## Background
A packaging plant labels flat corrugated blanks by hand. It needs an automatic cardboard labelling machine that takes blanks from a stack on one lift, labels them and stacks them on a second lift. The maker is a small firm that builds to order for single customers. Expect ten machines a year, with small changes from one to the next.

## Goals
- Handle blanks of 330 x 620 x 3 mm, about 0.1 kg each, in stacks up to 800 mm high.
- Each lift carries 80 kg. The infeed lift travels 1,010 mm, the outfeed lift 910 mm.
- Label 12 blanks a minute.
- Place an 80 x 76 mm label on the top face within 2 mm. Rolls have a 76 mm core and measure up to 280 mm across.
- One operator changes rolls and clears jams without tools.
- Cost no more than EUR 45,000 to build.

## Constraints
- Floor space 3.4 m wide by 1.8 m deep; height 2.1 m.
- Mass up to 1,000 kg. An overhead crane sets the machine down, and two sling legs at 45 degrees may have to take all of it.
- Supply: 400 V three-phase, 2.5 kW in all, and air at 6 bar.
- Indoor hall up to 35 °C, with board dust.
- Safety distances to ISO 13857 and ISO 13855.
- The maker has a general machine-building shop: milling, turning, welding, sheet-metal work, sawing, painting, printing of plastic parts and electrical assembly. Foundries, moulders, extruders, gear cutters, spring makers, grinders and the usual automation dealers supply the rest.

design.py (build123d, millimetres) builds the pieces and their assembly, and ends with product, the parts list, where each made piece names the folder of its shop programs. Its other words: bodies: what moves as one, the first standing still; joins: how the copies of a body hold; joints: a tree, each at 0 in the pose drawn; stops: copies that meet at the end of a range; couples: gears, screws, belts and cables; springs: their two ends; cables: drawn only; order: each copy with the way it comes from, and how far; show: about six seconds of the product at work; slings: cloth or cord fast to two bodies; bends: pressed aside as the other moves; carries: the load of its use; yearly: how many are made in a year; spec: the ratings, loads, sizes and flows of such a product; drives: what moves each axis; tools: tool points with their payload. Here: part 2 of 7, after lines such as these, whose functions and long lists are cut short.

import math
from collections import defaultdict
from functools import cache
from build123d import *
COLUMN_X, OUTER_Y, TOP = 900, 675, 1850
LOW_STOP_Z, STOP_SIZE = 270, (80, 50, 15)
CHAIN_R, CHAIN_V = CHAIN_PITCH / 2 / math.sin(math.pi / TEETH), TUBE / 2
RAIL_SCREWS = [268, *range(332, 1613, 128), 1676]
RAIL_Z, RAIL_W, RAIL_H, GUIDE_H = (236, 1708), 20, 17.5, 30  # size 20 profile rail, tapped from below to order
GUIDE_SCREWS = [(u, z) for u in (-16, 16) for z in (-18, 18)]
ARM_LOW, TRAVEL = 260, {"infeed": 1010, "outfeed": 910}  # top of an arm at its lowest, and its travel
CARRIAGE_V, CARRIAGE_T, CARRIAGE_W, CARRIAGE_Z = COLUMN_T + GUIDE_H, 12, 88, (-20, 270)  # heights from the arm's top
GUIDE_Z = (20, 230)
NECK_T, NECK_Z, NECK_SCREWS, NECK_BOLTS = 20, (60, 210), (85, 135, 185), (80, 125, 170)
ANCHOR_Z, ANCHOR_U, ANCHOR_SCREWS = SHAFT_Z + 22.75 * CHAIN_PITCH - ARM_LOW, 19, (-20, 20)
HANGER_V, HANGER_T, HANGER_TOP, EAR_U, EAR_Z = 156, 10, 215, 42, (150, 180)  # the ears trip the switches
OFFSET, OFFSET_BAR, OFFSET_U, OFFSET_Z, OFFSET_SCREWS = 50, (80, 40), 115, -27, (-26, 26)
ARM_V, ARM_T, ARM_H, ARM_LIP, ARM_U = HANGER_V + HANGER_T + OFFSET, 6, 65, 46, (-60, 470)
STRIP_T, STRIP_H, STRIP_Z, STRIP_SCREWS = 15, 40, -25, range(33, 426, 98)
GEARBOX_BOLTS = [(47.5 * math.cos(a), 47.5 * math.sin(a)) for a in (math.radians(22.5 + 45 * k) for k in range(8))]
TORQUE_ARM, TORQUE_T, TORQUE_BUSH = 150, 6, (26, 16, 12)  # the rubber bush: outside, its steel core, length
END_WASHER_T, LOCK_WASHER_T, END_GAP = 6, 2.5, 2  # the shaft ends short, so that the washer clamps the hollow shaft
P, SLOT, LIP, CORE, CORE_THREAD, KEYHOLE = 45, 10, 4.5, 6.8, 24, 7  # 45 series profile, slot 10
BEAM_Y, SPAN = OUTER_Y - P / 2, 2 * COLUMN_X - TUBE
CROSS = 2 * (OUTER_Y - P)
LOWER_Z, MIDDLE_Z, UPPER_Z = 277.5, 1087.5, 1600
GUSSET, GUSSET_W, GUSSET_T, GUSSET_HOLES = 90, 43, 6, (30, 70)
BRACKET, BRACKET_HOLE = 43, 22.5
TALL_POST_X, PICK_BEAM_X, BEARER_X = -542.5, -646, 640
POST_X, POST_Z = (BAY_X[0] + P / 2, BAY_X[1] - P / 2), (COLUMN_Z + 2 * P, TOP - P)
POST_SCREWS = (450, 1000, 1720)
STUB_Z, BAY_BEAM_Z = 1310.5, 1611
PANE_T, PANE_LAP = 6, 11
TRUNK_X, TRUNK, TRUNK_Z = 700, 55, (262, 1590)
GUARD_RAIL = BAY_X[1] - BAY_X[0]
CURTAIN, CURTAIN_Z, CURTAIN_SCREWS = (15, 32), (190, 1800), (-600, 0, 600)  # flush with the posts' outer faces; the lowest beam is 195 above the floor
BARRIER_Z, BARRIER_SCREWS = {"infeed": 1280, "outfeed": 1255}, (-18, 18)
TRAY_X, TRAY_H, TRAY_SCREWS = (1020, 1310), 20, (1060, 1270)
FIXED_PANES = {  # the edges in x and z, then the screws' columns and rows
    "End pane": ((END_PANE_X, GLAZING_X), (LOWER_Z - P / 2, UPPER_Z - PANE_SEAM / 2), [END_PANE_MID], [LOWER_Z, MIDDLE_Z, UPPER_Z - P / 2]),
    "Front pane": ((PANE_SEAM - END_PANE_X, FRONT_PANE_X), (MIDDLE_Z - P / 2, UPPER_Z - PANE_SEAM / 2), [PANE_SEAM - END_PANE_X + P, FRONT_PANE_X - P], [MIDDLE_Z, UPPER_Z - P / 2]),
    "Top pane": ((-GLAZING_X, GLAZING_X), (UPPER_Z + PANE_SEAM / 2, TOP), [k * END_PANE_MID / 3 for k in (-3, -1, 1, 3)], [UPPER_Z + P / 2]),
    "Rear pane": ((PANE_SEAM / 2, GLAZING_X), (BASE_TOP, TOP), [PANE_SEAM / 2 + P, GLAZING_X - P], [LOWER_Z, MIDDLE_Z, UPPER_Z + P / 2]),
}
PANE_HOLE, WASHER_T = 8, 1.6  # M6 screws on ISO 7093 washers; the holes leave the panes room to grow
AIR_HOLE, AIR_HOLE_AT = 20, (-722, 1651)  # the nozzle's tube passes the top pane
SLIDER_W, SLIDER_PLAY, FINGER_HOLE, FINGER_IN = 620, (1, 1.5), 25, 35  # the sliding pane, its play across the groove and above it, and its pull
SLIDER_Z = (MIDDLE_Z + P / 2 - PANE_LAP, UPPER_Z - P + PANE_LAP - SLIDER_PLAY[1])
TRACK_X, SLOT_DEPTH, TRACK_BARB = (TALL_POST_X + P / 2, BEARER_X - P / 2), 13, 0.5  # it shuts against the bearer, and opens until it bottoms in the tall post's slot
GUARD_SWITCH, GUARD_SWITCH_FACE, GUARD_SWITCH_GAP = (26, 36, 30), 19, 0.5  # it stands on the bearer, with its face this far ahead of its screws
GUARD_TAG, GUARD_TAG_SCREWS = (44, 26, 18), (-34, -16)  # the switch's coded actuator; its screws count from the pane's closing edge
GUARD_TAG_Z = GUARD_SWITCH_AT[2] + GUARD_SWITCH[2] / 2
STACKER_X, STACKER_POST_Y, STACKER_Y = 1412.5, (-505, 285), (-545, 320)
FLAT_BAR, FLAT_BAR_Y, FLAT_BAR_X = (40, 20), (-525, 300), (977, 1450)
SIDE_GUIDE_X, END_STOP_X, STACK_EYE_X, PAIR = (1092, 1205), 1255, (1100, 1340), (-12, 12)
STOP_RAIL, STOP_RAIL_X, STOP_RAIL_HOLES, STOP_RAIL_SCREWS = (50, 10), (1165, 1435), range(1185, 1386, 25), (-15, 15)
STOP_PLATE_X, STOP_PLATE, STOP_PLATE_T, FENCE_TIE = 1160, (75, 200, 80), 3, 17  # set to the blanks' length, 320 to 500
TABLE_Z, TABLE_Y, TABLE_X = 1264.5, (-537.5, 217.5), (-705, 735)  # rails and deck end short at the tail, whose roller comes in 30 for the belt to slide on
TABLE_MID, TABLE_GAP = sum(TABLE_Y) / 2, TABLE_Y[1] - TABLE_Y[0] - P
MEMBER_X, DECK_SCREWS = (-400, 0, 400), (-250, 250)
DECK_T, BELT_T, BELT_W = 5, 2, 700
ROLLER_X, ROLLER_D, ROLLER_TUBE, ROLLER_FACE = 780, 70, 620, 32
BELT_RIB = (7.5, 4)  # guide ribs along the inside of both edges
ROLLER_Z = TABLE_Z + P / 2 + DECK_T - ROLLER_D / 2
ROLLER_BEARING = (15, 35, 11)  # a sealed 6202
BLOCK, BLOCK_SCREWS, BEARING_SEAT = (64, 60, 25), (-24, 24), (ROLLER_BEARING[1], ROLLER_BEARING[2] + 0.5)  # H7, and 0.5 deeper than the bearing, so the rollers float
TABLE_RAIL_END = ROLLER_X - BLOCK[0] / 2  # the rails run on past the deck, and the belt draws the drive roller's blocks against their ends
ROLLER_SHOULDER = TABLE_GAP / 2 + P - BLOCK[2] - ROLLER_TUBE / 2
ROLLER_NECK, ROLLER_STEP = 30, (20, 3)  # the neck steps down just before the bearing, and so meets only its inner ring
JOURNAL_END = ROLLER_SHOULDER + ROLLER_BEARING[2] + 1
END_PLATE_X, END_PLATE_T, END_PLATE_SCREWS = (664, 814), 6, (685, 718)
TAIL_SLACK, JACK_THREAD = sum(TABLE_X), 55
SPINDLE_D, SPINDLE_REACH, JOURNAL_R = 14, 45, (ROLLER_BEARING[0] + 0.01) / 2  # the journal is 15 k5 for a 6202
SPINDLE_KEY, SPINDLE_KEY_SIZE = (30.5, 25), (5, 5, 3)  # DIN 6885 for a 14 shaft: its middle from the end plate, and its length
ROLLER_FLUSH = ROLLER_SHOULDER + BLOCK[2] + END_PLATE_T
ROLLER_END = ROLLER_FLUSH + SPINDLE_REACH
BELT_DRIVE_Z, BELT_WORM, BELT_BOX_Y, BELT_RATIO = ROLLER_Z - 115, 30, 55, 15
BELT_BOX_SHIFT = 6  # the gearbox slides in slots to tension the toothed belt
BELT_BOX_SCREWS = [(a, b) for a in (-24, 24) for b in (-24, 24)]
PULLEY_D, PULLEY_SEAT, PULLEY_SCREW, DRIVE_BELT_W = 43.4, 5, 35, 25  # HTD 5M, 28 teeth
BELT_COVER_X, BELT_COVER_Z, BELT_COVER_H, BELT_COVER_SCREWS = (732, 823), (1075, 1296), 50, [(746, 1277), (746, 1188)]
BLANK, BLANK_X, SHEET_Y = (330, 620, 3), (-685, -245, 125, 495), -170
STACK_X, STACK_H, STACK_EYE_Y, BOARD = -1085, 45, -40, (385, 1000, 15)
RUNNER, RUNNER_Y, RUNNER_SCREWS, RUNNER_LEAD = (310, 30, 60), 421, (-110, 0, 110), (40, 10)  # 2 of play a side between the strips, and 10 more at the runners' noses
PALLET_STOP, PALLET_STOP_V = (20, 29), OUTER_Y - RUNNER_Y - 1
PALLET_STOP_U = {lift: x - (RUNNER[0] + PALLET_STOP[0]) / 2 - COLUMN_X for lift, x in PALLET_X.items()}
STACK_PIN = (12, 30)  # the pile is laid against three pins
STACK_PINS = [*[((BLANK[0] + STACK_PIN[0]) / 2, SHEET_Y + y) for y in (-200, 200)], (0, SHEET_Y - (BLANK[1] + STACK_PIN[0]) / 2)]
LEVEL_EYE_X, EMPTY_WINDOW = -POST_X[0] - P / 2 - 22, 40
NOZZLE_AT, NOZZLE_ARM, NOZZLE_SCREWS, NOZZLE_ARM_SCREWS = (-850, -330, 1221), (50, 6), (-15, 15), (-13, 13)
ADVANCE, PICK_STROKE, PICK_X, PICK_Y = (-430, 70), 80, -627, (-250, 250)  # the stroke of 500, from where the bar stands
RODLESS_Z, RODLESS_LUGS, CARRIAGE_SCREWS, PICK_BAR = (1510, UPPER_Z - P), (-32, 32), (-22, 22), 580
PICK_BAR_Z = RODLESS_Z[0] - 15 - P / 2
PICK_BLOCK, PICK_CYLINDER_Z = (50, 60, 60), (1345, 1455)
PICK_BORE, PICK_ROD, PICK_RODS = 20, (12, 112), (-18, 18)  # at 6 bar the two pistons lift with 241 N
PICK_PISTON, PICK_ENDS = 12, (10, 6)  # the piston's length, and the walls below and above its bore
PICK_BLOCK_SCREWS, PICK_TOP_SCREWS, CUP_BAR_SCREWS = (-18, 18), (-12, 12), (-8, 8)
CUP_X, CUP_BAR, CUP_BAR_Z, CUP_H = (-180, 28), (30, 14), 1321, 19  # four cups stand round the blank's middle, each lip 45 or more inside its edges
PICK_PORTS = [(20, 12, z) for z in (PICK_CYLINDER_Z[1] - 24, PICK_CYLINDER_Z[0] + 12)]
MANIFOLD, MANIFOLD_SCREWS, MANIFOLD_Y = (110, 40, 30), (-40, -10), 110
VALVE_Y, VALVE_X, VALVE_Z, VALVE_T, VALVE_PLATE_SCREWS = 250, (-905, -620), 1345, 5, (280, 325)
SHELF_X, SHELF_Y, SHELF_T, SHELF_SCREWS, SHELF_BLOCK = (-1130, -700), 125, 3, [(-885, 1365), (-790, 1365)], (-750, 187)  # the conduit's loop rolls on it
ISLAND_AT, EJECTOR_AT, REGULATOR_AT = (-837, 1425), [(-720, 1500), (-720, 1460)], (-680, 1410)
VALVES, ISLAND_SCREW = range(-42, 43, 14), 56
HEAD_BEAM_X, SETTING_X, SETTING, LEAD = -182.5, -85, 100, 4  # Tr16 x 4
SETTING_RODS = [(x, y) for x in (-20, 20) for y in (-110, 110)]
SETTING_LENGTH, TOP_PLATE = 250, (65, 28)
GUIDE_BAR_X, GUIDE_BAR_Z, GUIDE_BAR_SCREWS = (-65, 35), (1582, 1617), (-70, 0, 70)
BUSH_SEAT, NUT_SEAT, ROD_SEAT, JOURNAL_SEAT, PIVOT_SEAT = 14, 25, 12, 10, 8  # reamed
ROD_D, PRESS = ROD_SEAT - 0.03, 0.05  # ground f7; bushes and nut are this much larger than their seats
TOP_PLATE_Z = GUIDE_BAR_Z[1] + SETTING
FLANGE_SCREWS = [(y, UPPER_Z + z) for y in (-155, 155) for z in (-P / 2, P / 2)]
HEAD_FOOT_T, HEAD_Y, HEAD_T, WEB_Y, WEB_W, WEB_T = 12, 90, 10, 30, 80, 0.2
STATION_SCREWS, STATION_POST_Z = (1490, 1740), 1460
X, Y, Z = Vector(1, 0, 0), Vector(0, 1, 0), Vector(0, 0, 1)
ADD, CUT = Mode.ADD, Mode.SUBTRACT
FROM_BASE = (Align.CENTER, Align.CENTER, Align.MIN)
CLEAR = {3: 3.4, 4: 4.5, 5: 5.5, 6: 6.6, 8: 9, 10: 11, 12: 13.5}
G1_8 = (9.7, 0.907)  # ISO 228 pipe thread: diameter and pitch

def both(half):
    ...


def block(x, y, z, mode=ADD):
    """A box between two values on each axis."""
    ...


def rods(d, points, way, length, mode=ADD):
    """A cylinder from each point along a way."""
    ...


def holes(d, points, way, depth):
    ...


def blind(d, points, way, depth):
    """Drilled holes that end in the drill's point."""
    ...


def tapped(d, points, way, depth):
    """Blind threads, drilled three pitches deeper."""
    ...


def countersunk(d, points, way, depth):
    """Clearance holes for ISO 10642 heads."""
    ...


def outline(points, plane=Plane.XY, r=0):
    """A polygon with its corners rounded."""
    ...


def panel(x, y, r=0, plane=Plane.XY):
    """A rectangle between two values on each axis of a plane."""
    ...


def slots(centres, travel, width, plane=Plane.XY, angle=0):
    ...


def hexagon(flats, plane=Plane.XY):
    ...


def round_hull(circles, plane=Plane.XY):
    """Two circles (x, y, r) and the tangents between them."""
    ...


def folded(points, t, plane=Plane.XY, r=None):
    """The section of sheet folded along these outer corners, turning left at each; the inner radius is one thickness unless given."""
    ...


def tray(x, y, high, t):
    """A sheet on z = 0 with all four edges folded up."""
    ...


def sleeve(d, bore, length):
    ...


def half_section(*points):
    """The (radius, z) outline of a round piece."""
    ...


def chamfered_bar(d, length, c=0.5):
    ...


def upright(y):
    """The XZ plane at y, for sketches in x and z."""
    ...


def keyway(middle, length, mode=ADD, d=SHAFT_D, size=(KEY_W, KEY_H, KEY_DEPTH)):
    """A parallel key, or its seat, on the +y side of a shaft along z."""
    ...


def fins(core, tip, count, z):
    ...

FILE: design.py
def make_torque_arm():
    with BuildPart() as piece:
        extrude(round_hull([(0, 0, 60), (TORQUE_ARM, 0, 22)]), TORQUE_T)
        holes(72.5, [(0, 0, 0)], Z, TORQUE_T)
        holes(CLEAR[8], [(x, y, 0) for x, y in GEARBOX_BOLTS[::2]], Z, TORQUE_T)
        holes(TORQUE_BUSH[0], [(TORQUE_ARM, 0, 0)], Z, TORQUE_T)
    return piece.part


def make_torque_bush():
    """Rubber bonded to a steel core; the gearmotor follows its shaft on it. It is drawn as free, 0.2 over its hole."""
    outside, core, length = TORQUE_BUSH
    with BuildPart() as piece:
        rods(outside + 0.2, [(0, 0, 1 - length / 2)], Z, length - 2)
        rods(core, [(0, 0, -length / 2)], Z, length)
        holes(10.2, [(0, 0, -length / 2)], Z, length)
    return piece.part


def make_end_washer():
    with BuildPart() as piece:
        sleeve(36, CLEAR[8], END_WASHER_T)
    return piece.part


def make_lock_washer():
    with BuildPart() as piece:
        sleeve(13.5, 8.7, LOCK_WASHER_T)
    return piece.part


# ---------------------------------------------------------------- carriages and arms (z = 0 at the arm's top)
def make_lift_rail():
    with BuildPart() as piece:
        half = RAIL_W / 2
        side = [(half, 0), (half, 6), (half - 2, 8), (half - 2, 11), (half, 13), (half, RAIL_H)]
        extrude(outline([*side, *[(-u, v) for u, v in side[::-1]]], Plane.XY.offset(RAIL_Z[0])), RAIL_Z[1] - RAIL_Z[0])
        holes(6, [(0, 0, z) for z in RAIL_SCREWS], Y, 10)
    return piece.part


def make_guide_block():
    with BuildPart() as piece:
        block(both(22), (4.6, GUIDE_H), both(26))
        block(both(21), (4.6, GUIDE_H - 1), both(38))
        half = RAIL_W / 2 + 0.02
        side = [(half, 0), (half, 6), (half - 2, 8), (half - 2, 11), (half, 13), (half, RAIL_H + 0.02)]
        extrude(outline([*side, *[(-u, v) for u, v in side[::-1]]]), 40, both=True, mode=CUT)
        holes(5, [(u, GUIDE_H, z) for u, z in GUIDE_SCREWS], -Y, 7)
    return piece.part


def make_carriage_plate():
    with BuildPart() as piece:
        extrude(panel(both(CARRIAGE_W / 2), CARRIAGE_Z, 6, upright(CARRIAGE_V)), CARRIAGE_T, dir=Y)
        holes(CLEAR[5], [(u, CARRIAGE_V, z + h) for z in GUIDE_Z for u, h in GUIDE_SCREWS], Y, CARRIAGE_T)
        holes(CLEAR[10], [(0, CARRIAGE_V, z) for z in NECK_BOLTS], Y, CARRIAGE_T)
        holes(6, [(u, CARRIAGE_V, ANCHOR_Z + h) for u in both(ANCHOR_U) for h in ANCHOR_SCREWS], Y, CARRIAGE_T)
    return piece.part


def make_carriage_neck():
    root = CARRIAGE_V + CARRIAGE_T
    with BuildPart() as piece:
        block(both(NECK_T / 2), (root, HANGER_V), NECK_Z)
        tapped(10, [(0, root, z) for z in NECK_BOLTS], Y, 24)
        tapped(10, [(0, HANGER_V, z) for z in NECK_SCREWS], -Y, 15)
    return piece.part


def make_anchor_block():
    with BuildPart() as piece:
        block(both(8), (CARRIAGE_V + CARRIAGE_T, CHAIN_V - 4), both(30))
        holes(CLEAR[6], [(0, CHAIN_V, h) for h in ANCHOR_SCREWS], -Y, 30)
    return piece.part


def make_arm_hanger():
    """Carries the arm below the neck, and lands on the stop blocks. Drawn flat: x = u, y = height."""
    foot, heel, tip = LOW_STOP_Z + STOP_SIZE[1] / 2 + 2 - ARM_LOW, OFFSET_U - 45, OFFSET_U + 45
    ear = [(30, EAR_Z[0]), (EAR_U, EAR_Z[0]), (EAR_U, EAR_Z[1]), (30, EAR_Z[1]), (30, HANGER_TOP)]
    with BuildPart() as piece:
        extrude(outline([(-30, foot), (55, foot), (heel, -55), (tip, -55), (tip, 0), (30, 120), *ear, *[(-u, z) for u, z in ear[::-1]]], r=4), HANGER_T)
        holes(CLEAR[10], [*[(0, z, 0) for z in NECK_SCREWS], *[(OFFSET_U + u, OFFSET_Z, 0) for u in OFFSET_SCREWS]], Z, HANGER_T)
    return piece.part


def make_arm_offset():
    with BuildPart() as piece:
        block(both(OFFSET_BAR[0] / 2), (0, OFFSET), both(OFFSET_BAR[1] / 2))
        tapped(10, [(u, 0, 0) for u in OFFSET_SCREWS], Y, 20)
    return piece.part


def make_lift_arm_a():
    """An angle: the stack board lies on its lip."""
    with BuildPart() as piece:
        extrude(folded([(0, 0), (0, -ARM_H), (ARM_LIP, -ARM_H)], ARM_T, Plane.YZ.offset(ARM_U[0]), 8), ARM_U[1] - ARM_U[0], dir=X)
        fillet(piece.edges().filter_by(Axis.Y).group_by(Axis.Z)[-1].sort_by(Axis.X)[-1], 22)
        holes(6, [(u, 0, STRIP_Z) for u in STRIP_SCREWS], Y, ARM_T)
        holes(6, [(u, PALLET_STOP_V - ARM_V, -ARM_H) for u in PALLET_STOP_U.values()], Z, ARM_T)
    return piece.part


def make_lift_arm_b():
    with BuildPart() as piece:
        add(make_lift_arm_a())
        mirror(about=Plane.YZ, mode=Mode.REPLACE)
    return piece.part


def make_arm_strip():
    middle = sum(ARM_U) / 2
    with BuildPart() as piece:
        block((ARM_U[0] - middle, ARM_U[1] - middle), (0, STRIP_T), both(STRIP_H / 2))
        countersunk(6, [(u - middle, STRIP_T, 0) for u in STRIP_SCREWS], -Y, STRIP_T)
    return piece.part


def make_pallet_stop():
    """Screwed to the arm's lip; the runner's nose is pushed against it"""
    with BuildPart() as piece:
        sleeve(PALLET_STOP[0], CLEAR[6], PALLET_STOP[1])
    return piece.part


# ---------------------------------------------------------------- slotted profile
@cache
def profile_section(tall):
    """45 x 45, or 45 x 90 with its long side along y."""
    half, cell = P / 2, P / 2 * tall
    side = [(SLOT / 2, 1), (SLOT / 2, -LIP), (10.5, -LIP), (10.5, -10), (7.5, -13)]
    faces = [(0, half + cell, 0), (0, -half - cell, 180), *[(x, y, -math.copysign(90, x)) for x in both(half) for y in {-cell, cell}]]
    with BuildSketch() as sketch:
        RectangleRounded(P, P + 2 * cell, 3)
        for x, y, angle in faces:
            with Locations(Location((x, y), angle)):
                Polygon(*side, *[(-a, b) for a, b in side[::-1]], align=None, mode=CUT)
        with Locations(*[(x, y) for x in both(half - 6) for y in both(half + cell - 6)]):
            Rectangle(7, 7, mode=CUT)
        with Locations(*[(0, y) for y in {-cell, cell}]):
            Circle(CORE / 2, mode=CUT)
        if tall:
            quarter = [(20, 9.5), (11, 9.5), (7.5, 13)]
            upper = [*quarter, *[(-a, b) for a, b in quarter[::-1]]]
            Polygon(*upper, *[(-a, -b) for a, b in upper], align=None, mode=CUT)
    return sketch.sketch


def profile(length, tall=False, threads=(), keys_x=(), keys_y=(), deep=CORE_THREAD):
    """A length along z from 0. threads: the ends whose core is tapped M8; keys: holes for the hex key that tightens a screw in the far slot."""
    with BuildPart() as piece:
        extrude(profile_section(tall), length)
        for end in threads:
            holes(8, [(0, 0, end * length)], -Z if end else Z, deep)
        for y, z in keys_x:
            holes(KEYHOLE, [(-P, y, z)], X, 2 * P)
        for z in keys_y:
            holes(KEYHOLE, [(0, -2 * P, z)], Y, 4 * P)
    return piece.part


BEAM, BOTH_ENDS = SPAN - 1, (0, 1)
TALL_POST, POST = UPPER_Z - P - MIDDLE_Z - P / 2, POST_Z[1] - POST_Z[0]
RAIL_KEYS = (P / 2, GUARD_RAIL - P / 2)
STACKER_POST, TABLE_POST = POST_Z[1] - STUB_Z - P / 2, TABLE_Z - MIDDLE_Z - 1
STUBS = [OUTER_Y - P - abs(y) + FLAT_BAR[0] / 2 for y in FLAT_BAR_Y]
TABLE_STUB = OUTER_Y - P + TABLE_Y[0] - P / 2


def make_lower_beam():
    return profile(BEAM)


def make_middle_beam():
    return profile(BEAM, keys_y=[BEAM / 2 + TALL_POST_X])


def make_upper_beam():
    return profile(BEAM, True, keys_x=[(P / 2, BEAM / 2 + TALL_POST_X), (-P / 2, BEAM / 2 + PICK_BEAM_X)])


def make_tall_post():
    return profile(TALL_POST, threads=[0], keys_x=[(0, TABLE_Z - MIDDLE_Z - P / 2)])


def make_bearer():
    return profile(2 * OUTER_Y)


def make_cross_beam():
    return profile(CROSS, threads=BOTH_ENDS)


def make_station_beam():
    return profile(CROSS, threads=BOTH_ENDS, keys_y=[CROSS / 2 + HEAD_Y + HEAD_T + P / 2])


def make_station_post():
    return profile(POST_Z[1] - STATION_POST_Z, threads=[1])


def make_head_beam():
    return profile(CROSS, True)


def make_inner_post():
    return profile(POST, threads=BOTH_ENDS, keys_x=[(0, z - POST_Z[0]) for z in POST_SCREWS], keys_y=[z - POST_Z[0] for z in (STUB_Z, BAY_BEAM_Z)])


def make_outer_post():
    return profile(POST, threads=BOTH_ENDS)


def make_bottom_rail():
    return profile(GUARD_RAIL, True, keys_y=RAIL_KEYS)


def make_top_rail():
    return profile(GUARD_RAIL, keys_x=[(0, z) for z in RAIL_KEYS], keys_y=RAIL_KEYS)


def make_stacker_beam():
    return profile(CROSS, keys_y=[CROSS / 2 + y for y in STACKER_POST_Y])


def make_stacker_post():
    return profile(STACKER_POST, threads=BOTH_ENDS)


def make_stacker_tie():
    return profile(STACKER_Y[1] - STACKER_Y[0], keys_y=[y - STACKER_Y[0] for y in STACKER_POST_Y])


def make_front_stay():
    return profile(STUBS[0], threads=[0])


def make_rear_stay():
    return profile(STUBS[1], threads=[0])


def make_table_rail():
    return profile(TABLE_RAIL_END - TABLE_X[0], threads=[0], keys_x=[(0, x - TABLE_X[0]) for x in MEMBER_X], deep=JACK_THREAD)


def make_table_member():
    return profile(TABLE_GAP, threads=BOTH_ENDS)


def make_table_post():
    return profile(TABLE_POST)


def make_table_stay():
    return profile(TABLE_STUB, threads=[0])


def make_pick_bar():
    return profile(PICK_BAR, keys_y=[PICK_BAR / 2 + y for y in CARRIAGE_SCREWS])


def corner_casting(size, spots, webs):
    """Legs along x and z, with a triangular web, 4 thick, from each y in webs."""
    t, half = GUSSET_T, GUSSET_W / 2
    with BuildPart() as piece:
        extrude(outline([(0, 0), (size, 0), (size, t), (t, t), (t, size), (0, size)], upright(-half)), GUSSET_W, dir=Y)
        for y in webs:
            extrude(outline([(0, 0), (size, 0), (size, t), (t, size), (0, size)], upright(y)), 4, dir=Y)
        holes(CLEAR[8], [(s, 0, 0) for s in spots], Z, t)
        holes(CLEAR[8], [(0, 0, s) for s in spots], X, t)
    return piece.part


def make_gusset():
    return corner_casting(GUSSET, GUSSET_HOLES, [-GUSSET_W / 2])


def make_corner_bracket():
    return corner_casting(BRACKET, [BRACKET_HOLE], [-GUSSET_W / 2, GUSSET_W / 2 - 4])


# ---------------------------------------------------------------- guards, trunking and stacker
PANE = (POST_X[1] - POST_X[0] - P + 2 * PANE_LAP, POST + 2 * PANE_LAP)


def make_pane():
    with BuildPart() as piece:
        block(both(PANE[0] / 2), both(PANE_T / 2), both(PANE[1] / 2))
    return piece.part


def make_pane_gasket():
    """A U strip round the pane, which fills the slot."""
    half_x, half_z = PANE[0] / 2, PANE[1] / 2
    with BuildPart() as piece:
        block(both(half_x + 2), both(SLOT / 2), both(half_z + 2))
        block(both(half_x), both(PANE_T / 2), both(half_z), CUT)
        block(both(half_x - PANE_LAP), both(SLOT), both(half_z - PANE_LAP), CUT)
    return piece.part


def pane_screws(name, y):
    _, _, columns, rows = FIXED_PANES[name]
    return [Vector(x, y, z) for x in columns for z in rows]


def fixed_pane(name):
    """It lies on the beams' outer faces at y = 0, so a push from outside goes straight into the frame"""
    x, z, _, _ = FIXED_PANES[name]
    block(x, (-PANE_T, 0), z)
    holes(PANE_HOLE, pane_screws(name, 0), -Y, PANE_T)


def make_end_pane():
    with BuildPart() as piece:
        fixed_pane("End pane")
    return piece.part


def make_front_pane():
    with BuildPart() as piece:
        fixed_pane("Front pane")
    return piece.part


def make_top_pane():
    with BuildPart() as piece:
        fixed_pane("Top pane")
        holes(AIR_HOLE, [(AIR_HOLE_AT[0], 0, AIR_HOLE_AT[1])], -Y, PANE_T)
    return piece.part


def make_rear_pane():
    with BuildPart() as piece:
        fixed_pane("Rear pane")
    return piece.part


def make_sliding_pane():
    """It opens for threading the labels and clearing jams; x = 0 is its closing edge"""
    with BuildPart() as piece:
        block((-SLIDER_W, 0), both(PANE_T / 2), SLIDER_Z)
        holes(FINGER_HOLE, [(-FINGER_IN, -PANE_T / 2, (MIDDLE_Z + UPPER_Z - P / 2) / 2)], Y, PANE_T)
        holes(CLEAR[4], [(x, -PANE_T / 2, GUARD_TAG_Z) for x in GUARD_TAG_SCREWS], Y, PANE_T)
    return piece.part


def make_pane_track():
    """A U strip along z, whose barbs clip behind the slot's lips; y = 0 is the profile's face"""
    half, groove = SLOT / 2, (PANE_T + SLIDER_PLAY[0]) / 2
    side = [(half, -SLOT_DEPTH), (half, -LIP - 3), (half + TRACK_BARB, -LIP), (half, -LIP), (half, 0), (groove + 0.5, 0), (groove, -1.5), (groove, -PANE_LAP)]
    with BuildPart() as piece:
        extrude(symmetric(side), (TRACK_X[1] - TRACK_X[0] - 0.5) / 2, both=True)
    return piece.part


def make_guard_switch():
    """Screwed down at z = 0; its face looks along -x"""
    deep, width, high = GUARD_SWITCH
    with BuildPart() as piece:
        extrude(panel((-GUARD_SWITCH_FACE, deep - GUARD_SWITCH_FACE), both(width / 2), 2), high)
        holes(CLEAR[4], [(0, y, 0) for y in PAIR], Z, high)
    return piece.part


def make_guard_tag():
    """It lies on the sliding pane at z = 0; x counts from the pane's closing edge"""
    (length, width, thick), nose = GUARD_TAG, P / 2 - GUARD_SWITCH_FACE - GUARD_SWITCH_GAP
    with BuildPart() as piece:
        extrude(panel((nose - length, nose), both(width / 2), 2), thick)
        holes(4, [(x, 0, 0) for x in GUARD_TAG_SCREWS], Z, 8)
    return piece.part


def make_light_curtain():
    """About its middle; its lugs lie on the post's slot, and its beams run along y."""
    (width, deep), length = CURTAIN, CURTAIN_Z[1] - CURTAIN_Z[0]
    with BuildPart() as piece:
        extrude(panel((P / 2 - width, P / 2), (0, deep), 3), length / 2, both=True)
        for z in CURTAIN_SCREWS:
            block((-9, P / 2 - 5), (0, 4), (z - 12, z + 12))
        holes(CLEAR[5], [(0, 0, z) for z in CURTAIN_SCREWS], Y, 4)
    return piece.part


def make_stack_barrier():
    """Screwed to a post at z = 0; its lens looks along z."""
    with BuildPart() as piece:
        extrude(panel(both(25), both(9), 3), 6)
        extrude(panel(both(12), both(9), 2), 26)
        holes(10, [(0, 0, 26)], -Z, 1)
        holes(CLEAR[4], [(a, 0, 0) for a in BARRIER_SCREWS], Z, 6)
    return piece.part


def make_reflector():
    with BuildPart() as piece:
        extrude(panel(both(25), both(20), 3), 6)
        holes(CLEAR[4], [(a, 0, 0) for a in BARRIER_SCREWS], Z, 6)
    return piece.part


def make_top_tray():
    with BuildPart() as piece:
        tray(TRAY_X, both(OUTER_Y), TRAY_H, 1.5)
        holes(CLEAR[6], [(x, y, 0) for x in TRAY_SCREWS for y in both(BEAM_Y)], Z, 1.5)
    return piece.part


def symmetric(side):
    return outline([*side, *[(-x, y) for x, y in side[::-1]]])


def trunking_section():
    half = TRUNK / 2
    return symmetric([(half, 0), (half, 46), (half - 2.6, 46), (half - 2.6, 49.2), (half - 2, 49.2), (half - 2, 52), (half - 2.8, 53.3), (half - 4.2, 53.3), (half - 4.2, 44.2), (half - 2, 44.2), (half - 2, 2)])


def trunking_lid_section():
    half = TRUNK / 2
    return symmetric([(half, TRUNK), (half, 46.6), (half - 1.6, 46.6), (half - 2.5, 48.2), (half - 2.5, 49.1), (half - 1.9, 49.1), (half - 1.9, 53.3)])


def make_trunking():
    with BuildPart() as piece:
        extrude(trunking_section(), TRUNK_Z[1] - TRUNK_Z[0], dir=Z)
        holes(CLEAR[6], [(0, 0, z - TRUNK_Z[0]) for z in (LOWER_Z, MIDDLE_Z)], Y, 2)
    return piece.part


def make_trunking_lid():
    with BuildPart() as piece:
        extrude(trunking_lid_section(), TRUNK_Z[1] - TRUNK_Z[0], dir=Z)
    return piece.part


def make_stacker_bar():
    """z = 0 is its top."""
    width, high = FLAT_BAR
    with BuildPart() as piece:
        block(FLAT_BAR_X, both(width / 2), (-high, 0))
        holes(CLEAR[8], [(x, 0, 0) for x in (POST_X[0], STACKER_X)], -Z, high)
        holes(5, [(x + a, 0, 0) for x in (*SIDE_GUIDE_X, END_STOP_X + 24) for a in PAIR], -Z, high)
        holes(4, [(x + a, -12, 0) for x in STACK_EYE_X for a in PAIR], -Z, high)
    return piece.part


def make_side_guide():
    with BuildPart() as piece:
        extrude(folded([(-12, 0), (22, 0), (22, 48)], 2, Plane.YZ.offset(-32)), 64, dir=X)
        fillet(piece.edges().filter_by(Axis.Y).group_by(Axis.Z)[-1], 6)
        holes(CLEAR[5], [(a, 0, 0) for a in PAIR], Z, 2)
    return piece.part


def make_end_stop():
    """The fence over the stack; it lies on the front bar and on the stop rail."""
    with BuildPart() as piece:
        extrude(folded([(0, 46), (0, 0), (46, 0)], 2, upright(-15)), 420, dir=Y)
        holes(CLEAR[5], [*[(24 + a, 0, 0) for a in PAIR], (24, SHEET_Y + FENCE_TIE - FLAT_BAR_Y[0], 0)], Z, 2)
    return piece.part


def make_stop_rail():
    """z = 0 is its top"""
    width, high = STOP_RAIL
    with BuildPart() as piece:
        block(STOP_RAIL_X, both(width / 2), (-high, 0))
        holes(6, [(x, 0, 0) for x in STOP_RAIL_HOLES], -Z, high)
        holes(5, [(END_STOP_X + 24, FENCE_TIE, 0)], -Z, high)
        holes(CLEAR[6], [(STACKER_X, y, 0) for y in STOP_RAIL_SCREWS], -Z, high)
    return piece.part


def make_stop_plate():
    """The belt pushes each blank over the stack against its hanging leg; its slot spans two steps of the rail's holes"""
    leg, width, drop = STOP_PLATE
    with BuildPart() as piece:
        extrude(folded([(leg, 0), (0, 0), (0, -drop)], STOP_PLATE_T, upright(-width / 2)), width, dir=Y)
        fillet(piece.edges().filter_by(Axis.X).group_by(Axis.Z)[0], 10)
        extrude(slots([(40, 0)], 2 * STOP_RAIL_HOLES.step, CLEAR[6]), -STOP_PLATE_T, mode=CUT)
    return piece.part


def make_photocell():
    """Screwed to a face at z = 0; its lens looks along +y."""
    with BuildPart() as piece:
        extrude(outline([(-21, 0), (21, 0), (21, 10), (9, 10), (6, 32), (-6, 32), (-9, 10), (-21, 10)], upright(-8)), 16, dir=Y)
        holes(9, [(0, 8, 22)], -Y, 1)
        holes(CLEAR[4], [(a, 0, 0) for a in PAIR], Z, 10)
        holes(8, [(a, 0, 10) for a in PAIR], Z, 25)
    return piece.part


def make_junction_box():
    with BuildPart() as piece:
        extrude(panel(both(75), both(20), 6), 18)
        rods(14, [(x, y, 18) for x in (-42, -14, 14, 42) for y in both(10)], Z, 12)
        holes(CLEAR[5], [(x, 0, 0) for x in both(65)], Z, 18)
    return piece.part


# ---------------------------------------------------------------- belt table
def make_deck():
    with BuildPart() as piece:
        extrude(panel(TABLE_X, both(ROLLER_TUBE / 2 + ROLLER_FACE - 1), 5), DECK_T)
        countersunk(5, [(x, y, DECK_T) for x in MEMBER_X for y in DECK_SCREWS], -Z, DECK_T)
    return piece.part


def endless_belt(span, d, t, width, rib=(0, 0)):
    """Round two wheels on x, from y = 0."""
    with BuildPart() as piece:
        extrude(slots([(0, 0)], span, d + 2 * t, upright(0)), width, dir=Y)
        extrude(slots([(0, 0)], span, d, upright(rib[0])), width - 2 * rib[0], dir=Y, mode=CUT)
        extrude(slots([(0, 0)], span, d - 2 * rib[1], upright(0)), width, dir=Y, mode=CUT)
    return piece.part


def make_table_belt():
    return endless_belt(2 * ROLLER_X, ROLLER_D, BELT_T, BELT_W, BELT_RIB)


def make_drive_belt():
    return endless_belt(ROLLER_Z - BELT_DRIVE_Z, PULLEY_D, 2, DRIVE_BELT_W)


def make_roller_tube():
    with BuildPart() as piece:
        sleeve(ROLLER_D, ROLLER_D - 10, ROLLER_TUBE)
    return piece.part

def roller_end(*journal):
    """From the tube's end: a spigot that fits its honed bore, the face that guides the belt's rib, a neck, a shoulder and the bearing's seat."""
    r, spigot, step = ROLLER_D / 2, ROLLER_D / 2 - 5.02, ROLLER_SHOULDER - ROLLER_STEP[1]
    neck = [(ROLLER_NECK / 2, ROLLER_FACE), (ROLLER_NECK / 2, step), (ROLLER_STEP[0] / 2, step), (ROLLER_STEP[0] / 2, ROLLER_SHOULDER)]
    return half_section((0, -15), (spigot - 1, -15), (spigot, -14), (spigot, 0), (r - 2, 0), (r, 2), (r, ROLLER_FACE - 1), (r - 1, ROLLER_FACE), *neck, (JOURNAL_R, ROLLER_SHOULDER), *journal)


def spindle_keyway(flush, mode):
    keyway(flush + SPINDLE_KEY[0], SPINDLE_KEY[1], mode, SPINDLE_D, SPINDLE_KEY_SIZE)


def make_pulley_key():
    with BuildPart() as piece:
        spindle_keyway(0, ADD)
    return piece.part


def make_idler_end():
    with BuildPart() as piece:
        revolve(roller_end((JOURNAL_R, JOURNAL_END), (6.5, JOURNAL_END + 1), (0, JOURNAL_END + 1)), Axis.Z)
    return piece.part


def make_drive_end():
    r = SPINDLE_D / 2 - 0.01
    with BuildPart() as piece:
        revolve(roller_end((JOURNAL_R, JOURNAL_END), (r, JOURNAL_END + 1), (r, ROLLER_END - 0.5), (r - 0.5, ROLLER_END), (0, ROLLER_END)), Axis.Z)
        spindle_keyway(ROLLER_FLUSH, CUT)
    return piece.part


def make_roller_bearing_inner():
    bore, _, width = ROLLER_BEARING
    with BuildPart() as piece:
        sleeve(21.4, bore, width)
    return piece.part


def make_roller_bearing_outer():
    _, d, width = ROLLER_BEARING
    with BuildPart() as piece:
        sleeve(d, 21.5, width)
    return piece.part


def make_bearing_block():
    """The seat takes a 6202."""
    length, high, thick = BLOCK
    with BuildPart() as piece:
        block(both(length / 2), both(high / 2), (0, thick))
        holes(BEARING_SEAT[0], [(0, 0, 0)], Z, BEARING_SEAT[1])
        holes(25, [(0, 0, 0)], Z, thick)
        holes(6, [(x, 0, 0) for x in BLOCK_SCREWS], Z, thick)
    return piece.part


END_PLATE_Z = (ROLLER_Z - BLOCK[1] / 2, ROLLER_Z + BLOCK[1] / 2)
ENCODER_SCREWS = (-20, 20)


def end_plate_holes(spindle):
    holes(CLEAR[8], [(x, TABLE_Z, 0) for x in END_PLATE_SCREWS], Z, END_PLATE_T)
    holes(18, [(ROLLER_X, ROLLER_Z, 0)], Z, END_PLATE_T)
    countersunk(6, [(ROLLER_X + x, ROLLER_Z, spindle * END_PLATE_T - END_PLATE_T) for x in BLOCK_SCREWS], Z * (3 - 2 * spindle), END_PLATE_T)


def make_tension_plate():
    """The end plates are drawn flat: x along the table, y = height, z from the rear to the front."""
    with BuildPart() as piece:
        extrude(panel((END_PLATE_X[0] - TAIL_SLACK, END_PLATE_X[1]), END_PLATE_Z, 4), END_PLATE_T)
        extrude(slots([(ROLLER_X + x - 3, ROLLER_Z) for x in BLOCK_SCREWS], 8, CLEAR[6]), END_PLATE_T, mode=CUT)
        holes(CLEAR[8], [(x - TAIL_SLACK, TABLE_Z, 0) for x in END_PLATE_SCREWS], Z, END_PLATE_T)
    return piece.part


def make_encoder_plate():
    with BuildPart() as piece:
        extrude(panel(END_PLATE_X, END_PLATE_Z, 4), END_PLATE_T)
        end_plate_holes(1)
        holes(3, [(ROLLER_X + a, ROLLER_Z + a, 0) for a in ENCODER_SCREWS], Z, END_PLATE_T)
    return piece.part


def make_motor_plate():
    (x0, x1), (z0, z1), lobe = END_PLATE_X, END_PLATE_Z, BELT_COVER_X[0] + 4
    with BuildPart() as piece:
        extrude(outline([(x0, z0), (lobe, z0), (lobe, BELT_DRIVE_Z - 42), (x1 + 4, BELT_DRIVE_Z - 42), (x1 + 4, z1), (x0, z1)], r=4), END_PLATE_T)
        end_plate_holes(2)
        extrude(slots([(ROLLER_X, BELT_DRIVE_Z)], BELT_BOX_SHIFT, 30, angle=90), END_PLATE_T, mode=CUT)
        extrude(slots([(ROLLER_X + a, BELT_DRIVE_Z + b) for a, b in BELT_BOX_SCREWS], BELT_BOX_SHIFT, CLEAR[6], angle=90), END_PLATE_T, mode=CUT)
        holes(5, [(x, z, 0) for x, z in BELT_COVER_SCREWS], Z, END_PLATE_T)
    return piece.part


def make_belt_gearbox():
    """Size 30 worm box with its output flange on y = 0."""
    with BuildPart() as piece:
        extrude(panel(both(38), both(38), 8, upright(0)), 10, dir=Y)
        rods(29.8, [(0, -3, 0)], Y, 33)
        rods(52, [(0, 10, 0)], Y, 20)
        extrude(panel((-57, 38), both(40), 5, upright(BELT_BOX_Y - 28)), 56, dir=Y)
        rods(56, [(-BELT_WORM, BELT_BOX_Y, -40)], -Z, 15)
        rods(90, [(-BELT_WORM, BELT_BOX_Y, -55)], -Z, 8)
        holes(SPINDLE_D + 0.1, [(0, -3, 0)], Y, 80)
        holes(48, [(0, BELT_BOX_Y - 10, 0)], Y, 20)
        holes(15, [(-BELT_WORM, BELT_BOX_Y, 30)], -Z, 95)
        holes(6, [(a, 0, b) for a, b in BELT_BOX_SCREWS], Y, 10)
    return piece.part


def make_belt_wheel():
    reach, (width, _, depth), (middle, length) = END_PLATE_T + SPINDLE_REACH, SPINDLE_KEY_SIZE, SPINDLE_KEY
    with BuildPart() as piece:
        rods(SPINDLE_D - 0.02, [(0, -reach, 0)], Y, reach + 75)
        rods(45.8, [(0, BELT_BOX_Y - 8, 0)], Y, 16)
        extrude(slots([(0, -END_PLATE_T - middle)], length - width, width, Plane.XY.offset(SPINDLE_D / 2 - depth), 90), depth, mode=CUT)
    return piece.part


def make_belt_stator():
    """Frame 63, hanging from the gearbox; heights from the output axis."""
    with BuildPart() as piece:
        rods(118, [(0, 0, -235)], -Z, 75)
        fillet(piece.edges().sort_by(Axis.Z)[0], 16)
        extrude(fins(100, 118, 24, -235), 150)
        revolve(half_section((0, -63), (45, -63), (45, -72), (52, -85), (0, -85)), Axis.Z)
        extrude(panel(both(36), (-180, -100), 6, upright(45)), 50, dir=Y)
        holes(15, [(0, 0, -63)], -Z, 190)
        holes(61, [(0, 0, -105)], -Z, 100)
    return piece.part


def make_belt_rotor():
    with BuildPart() as piece:
        rods(14, [(0, 0, 25)], -Z, 275)
        rods(60, [(0, 0, -115)], -Z, 80)
    return piece.part


def make_pulley():
    r, face, (width, high, depth) = PULLEY_D / 2, DRIVE_BELT_W + 3.5, SPINDLE_KEY_SIZE
    with BuildPart() as piece:
        revolve(half_section((7, 0), (25, 0), (25, 1.5), (r, 1.5), (r, face), (25, face), (25, face + 1.5), (17, face + 1.5), (17, 40), (7, 40)), Axis.Z)
        block(both(width / 2), (0, SPINDLE_D / 2 - depth + high + 0.3), (0, 40), CUT)
        holes(5, [(0, 0, PULLEY_SCREW)], Y, 20)
    return piece.part


def make_belt_cover():
    with BuildPart() as piece:
        tray(BELT_COVER_X, BELT_COVER_Z, BELT_COVER_H - 2, 1.5)
        holes(CLEAR[5], [(sum(BELT_COVER_X) - x, z, 0) for x, z in BELT_COVER_SCREWS], Z, 1.5)
    return piece.part


def make_cover_spacer():
    with BuildPart() as piece:
        sleeve(10, 6, BELT_COVER_H - 1.5)
    return piece.part


def make_encoder_body():
    with BuildPart() as piece:
        extrude(round_hull([(-20, -20, 6), (20, 20, 6.01)]), 2)
        sleeve(48, 24.2, 24)
        rods(10, [(0, -20, 14)], -Y, 14)
        holes(CLEAR[3], [(a, a, 0) for a in ENCODER_SCREWS], Z, 2)
    return piece.part


def make_encoder_ring():
    with BuildPart() as piece:
        rods(24, [(0, 0, 7)], Z, 27)
        holes(SPINDLE_D, [(0, 0, 0)], Z, 34)
        holes(4, [(0, 0, 29)], Y, 15)
    return piece.part


def make_blank():
    with BuildPart() as piece:
        Box(*BLANK, align=FROM_BASE)
    return piece.part


def make_stack():
    with BuildPart() as piece:
        Box(*BLANK[:2], STACK_H, align=FROM_BASE)
    return piece.part


def make_stack_board():
    with BuildPart() as piece:
        Box(*BOARD, align=FROM_BASE)
        spots = [(x, y, BOARD[2]) for x in RUNNER_SCREWS for y in both(RUNNER_Y)]
        holes(CLEAR[4], spots, -Z, BOARD[2])
        with Locations(*[Plane(p, z_dir=-Z) for p in spots]):
            Cone(4, 2, 2, align=FROM_BASE, mode=CUT)
        countersunk(6, [(x, y, 0) for x, y in STACK_PINS], Z, BOARD[2])
        holes(EMPTY_WINDOW, [(LEVEL_EYE_X - STACK_X, STACK_EYE_Y, 0)], Z, BOARD[2])
    return piece.part


def make_board_runner():
    """It slides on an arm's lip, guided by the strip on its +y side. z = 0 is its top."""
    (length, width, high), (run, rise) = RUNNER, RUNNER_LEAD
    with BuildPart() as piece:
        extrude(symmetric([(length / 2, -width / 2), (length / 2, width / 2 - rise), (length / 2 - run, width / 2)]), high, dir=-Z)
        blind(3, [(x, 0, 0) for x in RUNNER_SCREWS], -Z, 28)
    return piece.part


def make_stack_pin():
    with BuildPart() as piece:
        revolve(chamfered_bar(*STACK_PIN, 1), Axis.Z)
        tapped(6, [(0, 0, 0)], Z, 15)
    return piece.part


def make_wood_screw():
    with BuildPart() as piece:
        revolve(half_section((0, -40), (2, -36), (2, -2), (4, 0), (0, 0)), Axis.Z)
        block(both(2), both(0.4), (-2, 0), CUT)
        block(both(0.4), both(2), (-2, 0), CUT)
    return piece.part


def make_air_nozzle():
    """It blows along z at the stack's top edge, and parts the top blank from the next"""
    with BuildPart() as piece:
        block(both(22), (-10, 18), (0, 25))
        block(both(11), (11, 12), (19, 25), CUT)
        rods(11, [(0, -10, 12)], -Y, 12)
        holes(6.2, [(0, -22, 12)], Y, 12)
        holes(CLEAR[5], [(a, 0, 0) for a in NOZZLE_SCREWS], Z, 25)
    return piece.part


def make_nozzle_arm():
    """It reaches from the left bearer under the table's end"""
    (x, y, z), (width, t), seat = NOZZLE_AT, NOZZLE_ARM, MIDDLE_Z + 1.5 * P
    with BuildPart() as piece:
        extrude(folded([(x, z + 18), (x, seat), (20 - BEARER_X, seat)], t, upright(y - width / 2)), width, dir=Y)
        holes(CLEAR[8], [(-BEARER_X, y + a, seat) for a in NOZZLE_ARM_SCREWS], Z, t)
        holes(5, [(x, y + a, z) for a in NOZZLE_SCREWS], X, t)
    return piece.part


# ---------------------------------------------------------------- pick unit
RODLESS_X = (PICK_X + ADVANCE[0] - 100, PICK_X + ADVANCE[1] + 100)
RODLESS_PORTS = [(x, 23, 1530) for x in (RODLESS_X[0] + 19, RODLESS_X[1] - 19)]
RODLESS_HANGS = (-POST_X[0], PICK_BEAM_X)
RODLESS_GAP = BAY_BEAM_Z - P / 2 - RODLESS_Z[1]


def make_rodless_barrel():
    low, high = RODLESS_Z
    with BuildPart() as piece:
        extrude(panel(both(21), (low + 1, high), 4, Plane.YZ.offset(RODLESS_X[0])), RODLESS_X[1] - RODLESS_X[0], dir=X)
        for x in (RODLESS_X[0], RODLESS_X[1] - 38):
            block((x, x + 38), both(23), (low - 6, high))
        holes(25, [(RODLESS_X[0] + 38, 0, low + 22)], X, RODLESS_X[1] - RODLESS_X[0] - 76)
        holes(G1_8[0], RODLESS_PORTS, -Y, 8)
        block((RODLESS_X[0] + 38, RODLESS_X[1] - 38), both(3), (low, low + 22), CUT)
        for x in RODLESS_HANGS:
            block((x - 15, x + 15), both(40), (high - 8, high))
            holes(CLEAR[6], [(x, y, high) for y in RODLESS_LUGS], -Z, 8)
    return piece.part


def make_rodless_slide():
    low = RODLESS_Z[0]
    with BuildPart() as piece:
        block(both(60), both(32), (low - 15, low))
        block(both(30), both(2.9), (low, low + 22))
        rods(24.9, [(-60, 0, low + 22)], X, 120)
        holes(8, [(0, y, low - 15) for y in CARRIAGE_SCREWS], Z, 14)
    return piece.part


def make_rodless_spacer():
    with BuildPart() as piece:
        block(both(15), both(40), (0, RODLESS_GAP))
        holes(CLEAR[6], [(0, y, 0) for y in RODLESS_LUGS], Z, RODLESS_GAP)
    return piece.part


def make_pick_block():
    low = PICK_CYLINDER_Z[1]
    with BuildPart() as piece:
        with Locations((0, 0, low)):
            Box(*PICK_BLOCK, align=FROM_BASE)
        holes(CLEAR[6], [(-PICK_BLOCK[0] / 2, y, PICK_BAR_Z) for y in PICK_BLOCK_SCREWS], X, PICK_BLOCK[0])
        holes(CLEAR[6], [(x, 0, low) for x in PICK_TOP_SCREWS], Z, PICK_BLOCK[2])
    return piece.part


def make_pick_cylinder():
    low, high = PICK_CYLINDER_Z
    with BuildPart() as piece:
        extrude(panel(both(20), both(35), 3, Plane.XY.offset(low)), high - low)
        for y in both(22):
            block((17, 20), (y - 2, y + 2), (low, high), CUT)  # grooves for the reed switches
        holes(PICK_ROD[0] + 0.05, [(0, y, low) for y in PICK_RODS], Z, PICK_ENDS[0])
        holes(PICK_BORE + 0.05, [(0, y, low + PICK_ENDS[0]) for y in PICK_RODS], Z, high - low - sum(PICK_ENDS))
        holes(6, [(x, 0, high) for x in PICK_TOP_SCREWS], -Z, 14)
        holes(5, PICK_PORTS, -X, 6)
    return piece.part


def make_pick_rods():
    low, (d, length) = CUP_BAR_Z + CUP_BAR[1], PICK_ROD
    with BuildPart() as piece:
        block(both(15), both(30), (low, PICK_CYLINDER_Z[0]))
        rods(d, [(0, y, low) for y in PICK_RODS], Z, length)
        rods(PICK_BORE, [(0, y, low + length) for y in PICK_RODS], -Z, PICK_PISTON)
        holes(5, [(x, 0, low) for x in CUP_BAR_SCREWS], Z, 10)
    return piece.part


def make_cup_bar():
    width, thick = CUP_BAR
    with BuildPart() as piece:
        block((CUP_X[0] - 10, CUP_X[1] + 10), both(width / 2), (0, thick))
        holes(5, [(x, 0, 0) for x in CUP_X], Z, thick)
        countersunk(5, [(x, 0, 0) for x in CUP_BAR_SCREWS], Z, thick)
    return piece.part


def make_suction_cup():
    with BuildPart() as piece:
        revolve(half_section((1.2, 6), (2.5, 6), (2.5, 0), (6, 0), (6, -4), (12, -8), (7, -12), (15, -CUP_H), (13.5, -CUP_H), (5, -12), (1.2, -8)), Axis.Z)
    return piece.part


def make_air_fitting():
    """M5 push-in fitting for 4 mm tube."""
    with BuildPart() as piece:
        extrude(hexagon(8), 5)
        revolve(half_section((0, -4), (2.5, -4), (2.5, 0), (4, 0), (4, 15), (0, 15)), Axis.Z)
        holes(2.4, [(0, 0, -4)], Z, 19)
        holes(4.2, [(0, 0, 15)], -Z, 9)
    return piece.part


def throttle_valve(thread_d, body, tube):
    """A one-way throttle that meters the air leaving a cylinder's port; its needle has a lock nut, and its push-in socket looks along x"""
    with BuildPart() as piece:
        rods(thread_d, [(0, 0, 0)], -Z, 0.7 * thread_d)
        rods(body, [(0, 0, 0)], Z, 1.6 * body)
        extrude(hexagon(0.7 * body, Plane.XY.offset(1.6 * body)), 3)
        rods(0.6 * body, [(0, 0, 0)], Z, 2.6 * body)
        rods(tube + 5, [(0, 0, 0.9 * body)], X, 1.8 * body)
        holes(tube + 0.2, [(1.8 * body, 0, 0.9 * body)], -X, body)
    return piece.part


def make_throttle_valve():
    return throttle_valve(5, 10, 4)


def make_advance_throttle():
    return throttle_valve(G1_8[0], 15, 6)


def make_manifold():
    """One at each end of the conduit, which it grips; the tubes and reed leads plug into it"""
    with BuildPart() as piece:
        extrude(panel(both(MANIFOLD[0] / 2), both(MANIFOLD[1] / 2), 3), MANIFOLD[2])
        holes(CLEAR[5], [(a, 0, 0) for a in MANIFOLD_SCREWS], Z, MANIFOLD[2])
    return piece.part


def make_valve_plate():
    top = UPPER_Z - P
    with BuildPart() as piece:
        extrude(folded([(VALVE_Y + 95, top), (VALVE_Y, top), (VALVE_Y, VALVE_Z)], VALVE_T, Plane.YZ.offset(VALVE_X[0])), VALVE_X[1] - VALVE_X[0], dir=X)
        holes(CLEAR[8], [(PICK_BEAM_X, y, top) for y in VALVE_PLATE_SCREWS], -Z, VALVE_T)
        holes(5, [(x + a, VALVE_Y, z) for (x, z), half in ((ISLAND_AT, ISLAND_SCREW), (REGULATOR_AT, 45)) for a in both(half)], Y, VALVE_T)
        holes(5, [(x, VALVE_Y, z) for x, z in SHELF_SCREWS], Y, VALVE_T)
        holes(4, [(x + a, VALVE_Y, z) for x, z in EJECTOR_AT for a in PAIR], Y, VALVE_T)
    return piece.part


def make_conduit_shelf():
    with BuildPart() as piece:
        corners = [(SHELF_Y, VALVE_Z + 22), (SHELF_Y, VALVE_Z), (VALVE_Y, VALVE_Z), (VALVE_Y, VALVE_Z + 30)]
        extrude(folded(corners, SHELF_T, Plane.YZ.offset(SHELF_X[0])), SHELF_X[1] - SHELF_X[0], dir=X)
        holes(CLEAR[5], [(x, VALVE_Y, z) for x, z in SHELF_SCREWS], -Y, SHELF_T)
        holes(5, [(SHELF_BLOCK[0], SHELF_BLOCK[1] - a, VALVE_Z) for a in MANIFOLD_SCREWS], Z, SHELF_T)
    return piece.part


def make_valve_island():
    with BuildPart() as piece:
        block(both(ISLAND_SCREW + 6), both(45), (0, 14))
        for x in VALVES:
            block((x - 6.5, x + 6.5), (-40, 45), (14, 45))
        holes(CLEAR[5], [(x, 0, 0) for x in both(ISLAND_SCREW)], Z, 14)
    return piece.part


def make_ejector():
    with BuildPart() as piece:
        block(both(30), both(12), (0, 16))
        rods(16, [(30, 0, 8)], X, 30)
        holes(CLEAR[4], [(a, 0, 0) for a in PAIR], Z, 16)
    return piece.part


def make_air_unit():
    """Filter, regulator, pressure switch, and the soft-start and dump valve."""
    with BuildPart() as piece:
        block(both(52), both(12), (0, 4))
        block(both(38), both(20), (0, 44))
        rods(34, [(-18, 20, 24)], Y, 45)
        rods(36, [(-18, -20, 24)], -Y, 40)
        rods(32, [(-18, 0, 44)], Z, 14)
        holes(CLEAR[5], [(x, 0, 0) for x in both(45)], Z, 4)
    return piece.part


# ---------------------------------------------------------------- head setting (x and y from the lead screw)
FLANGE_X = HEAD_BEAM_X + P / 2 - SETTING_X
GUIDE_BAR_MID, TOP_PLATE_TOP = sum(GUIDE_BAR_Z) / 2, TOP_PLATE_Z + TOP_PLATE[1]
THRUST_T, KNOB_PIN_Z = 2, 7  # the knob is pinned over a washer, and takes the pad's push
KNOB_PLAY = 0.6  # end play, more than plate, washer and journal can stray together
KNOB_Z = TOP_PLATE_TOP + THRUST_T + KNOB_PLAY


def make_setting_flange():
    thick = GUIDE_BAR_X[0] - FLANGE_X
    with BuildPart() as piece:
        block((FLANGE_X, GUIDE_BAR_X[0]), both(175), (UPPER_Z - P, UPPER_Z + P))
        holes(CLEAR[8], [(FLANGE_X, y, z) for y, z in FLANGE_SCREWS], X, thick)
        countersunk(8, [(FLANGE_X, y, GUIDE_BAR_MID) for y in GUIDE_BAR_SCREWS], X, thick)
    return piece.part


def make_guide_bar():
    low, high = GUIDE_BAR_Z
    with BuildPart() as piece:
        block(GUIDE_BAR_X, both(SETTING_LENGTH / 2), GUIDE_BAR_Z)
        holes(BUSH_SEAT, [(x, y, low) for x, y in SETTING_RODS], Z, high - low)
        holes(NUT_SEAT, [(0, 0, low)], Z, high - low)
        holes(32, [(0, 0, low)], Z, 4)
        holes(5, [(0, 0, GUIDE_BAR_MID)], X, GUIDE_BAR_X[1])  # for the set screw that locks the nut
        tapped(8, [(GUIDE_BAR_X[0], y, GUIDE_BAR_MID) for y in GUIDE_BAR_SCREWS], X, 22)
    return piece.part


def make_rod_bush():
    with BuildPart() as piece:
        sleeve(BUSH_SEAT + PRESS, ROD_SEAT + 0.03, GUIDE_BAR_Z[1] - GUIDE_BAR_Z[0])
    return piece.part


def make_lead_nut():
    """Its flange lies below, against the pad's push."""
    (low, high), r = GUIDE_BAR_Z, (NUT_SEAT + PRESS) / 2
    with BuildPart() as piece:
        revolve(half_section((8.05, low), (15.5, low), (15.5, low + 4), (r, low + 4), (r, high), (8.05, high)), Axis.Z)
    return piece.part


def make_lead_screw():
    """Tr16 x 4 right up to the shoulder of its plain journal; the thread is drawn as rings"""
    low = GUIDE_BAR_Z[0] + 2
    rings = [(r, z + dz) for z in range(low, TOP_PLATE_Z, LEAD) for r, dz in ((6, 0), (8, 0.6), (8, 2), (6, 2.6)) if z + dz < TOP_PLATE_Z]
    with BuildPart() as piece:
        revolve(half_section((0, low), *rings, (8, TOP_PLATE_Z), (4.98, TOP_PLATE_Z), (4.98, KNOB_Z + 18), (0, KNOB_Z + 18)), Axis.Z)
        holes(3, [(5, 0, KNOB_Z + KNOB_PIN_Z)], -X, 10)
    return piece.part


def make_top_plate():
    width, thick = TOP_PLATE
    with BuildPart() as piece:
        block(both(width / 2), both(SETTING_LENGTH / 2), (0, thick))
        holes(ROD_SEAT, [(x, y, 0) for x, y in SETTING_RODS], Z, thick)
        holes(JOURNAL_SEAT, [(0, 0, 0)], Z, thick)
        for x, y in SETTING_RODS:
            holes(5, [(x, y, thick / 2)], Y * math.copysign(1, y), 20)
    return piece.part


def make_setting_rod():
    with BuildPart() as piece:
        revolve(chamfered_bar(ROD_D, TOP_PLATE_TOP - GUIDE_BAR_Z[0]), Axis.Z)
        tapped(6, [(0, 0, 0)], Z, 15)
    return piece.part


def make_star_knob():
    with BuildPart() as piece:
        revolve(half_section((0, 0), (20, 0), (22, 12), (34, 15), (35, 23), (30, 27), (0, 27)), Axis.Z)
        with PolarLocations(40, 7):
            Cylinder(12, 27, align=FROM_BASE, mode=CUT)
        holes(10, [(0, 0, 0)], Z, 20)
        holes(3, [(25, 0, KNOB_PIN_Z)], -X, 50)
    return piece.part


def make_thrust_washer():
    with BuildPart() as piece:
        sleeve(20, 10.2, THRUST_T)
    return piece.part


def make_spring_pin():
    with BuildPart() as piece:
        sleeve(3, 1.8, 40)
    return piece.part
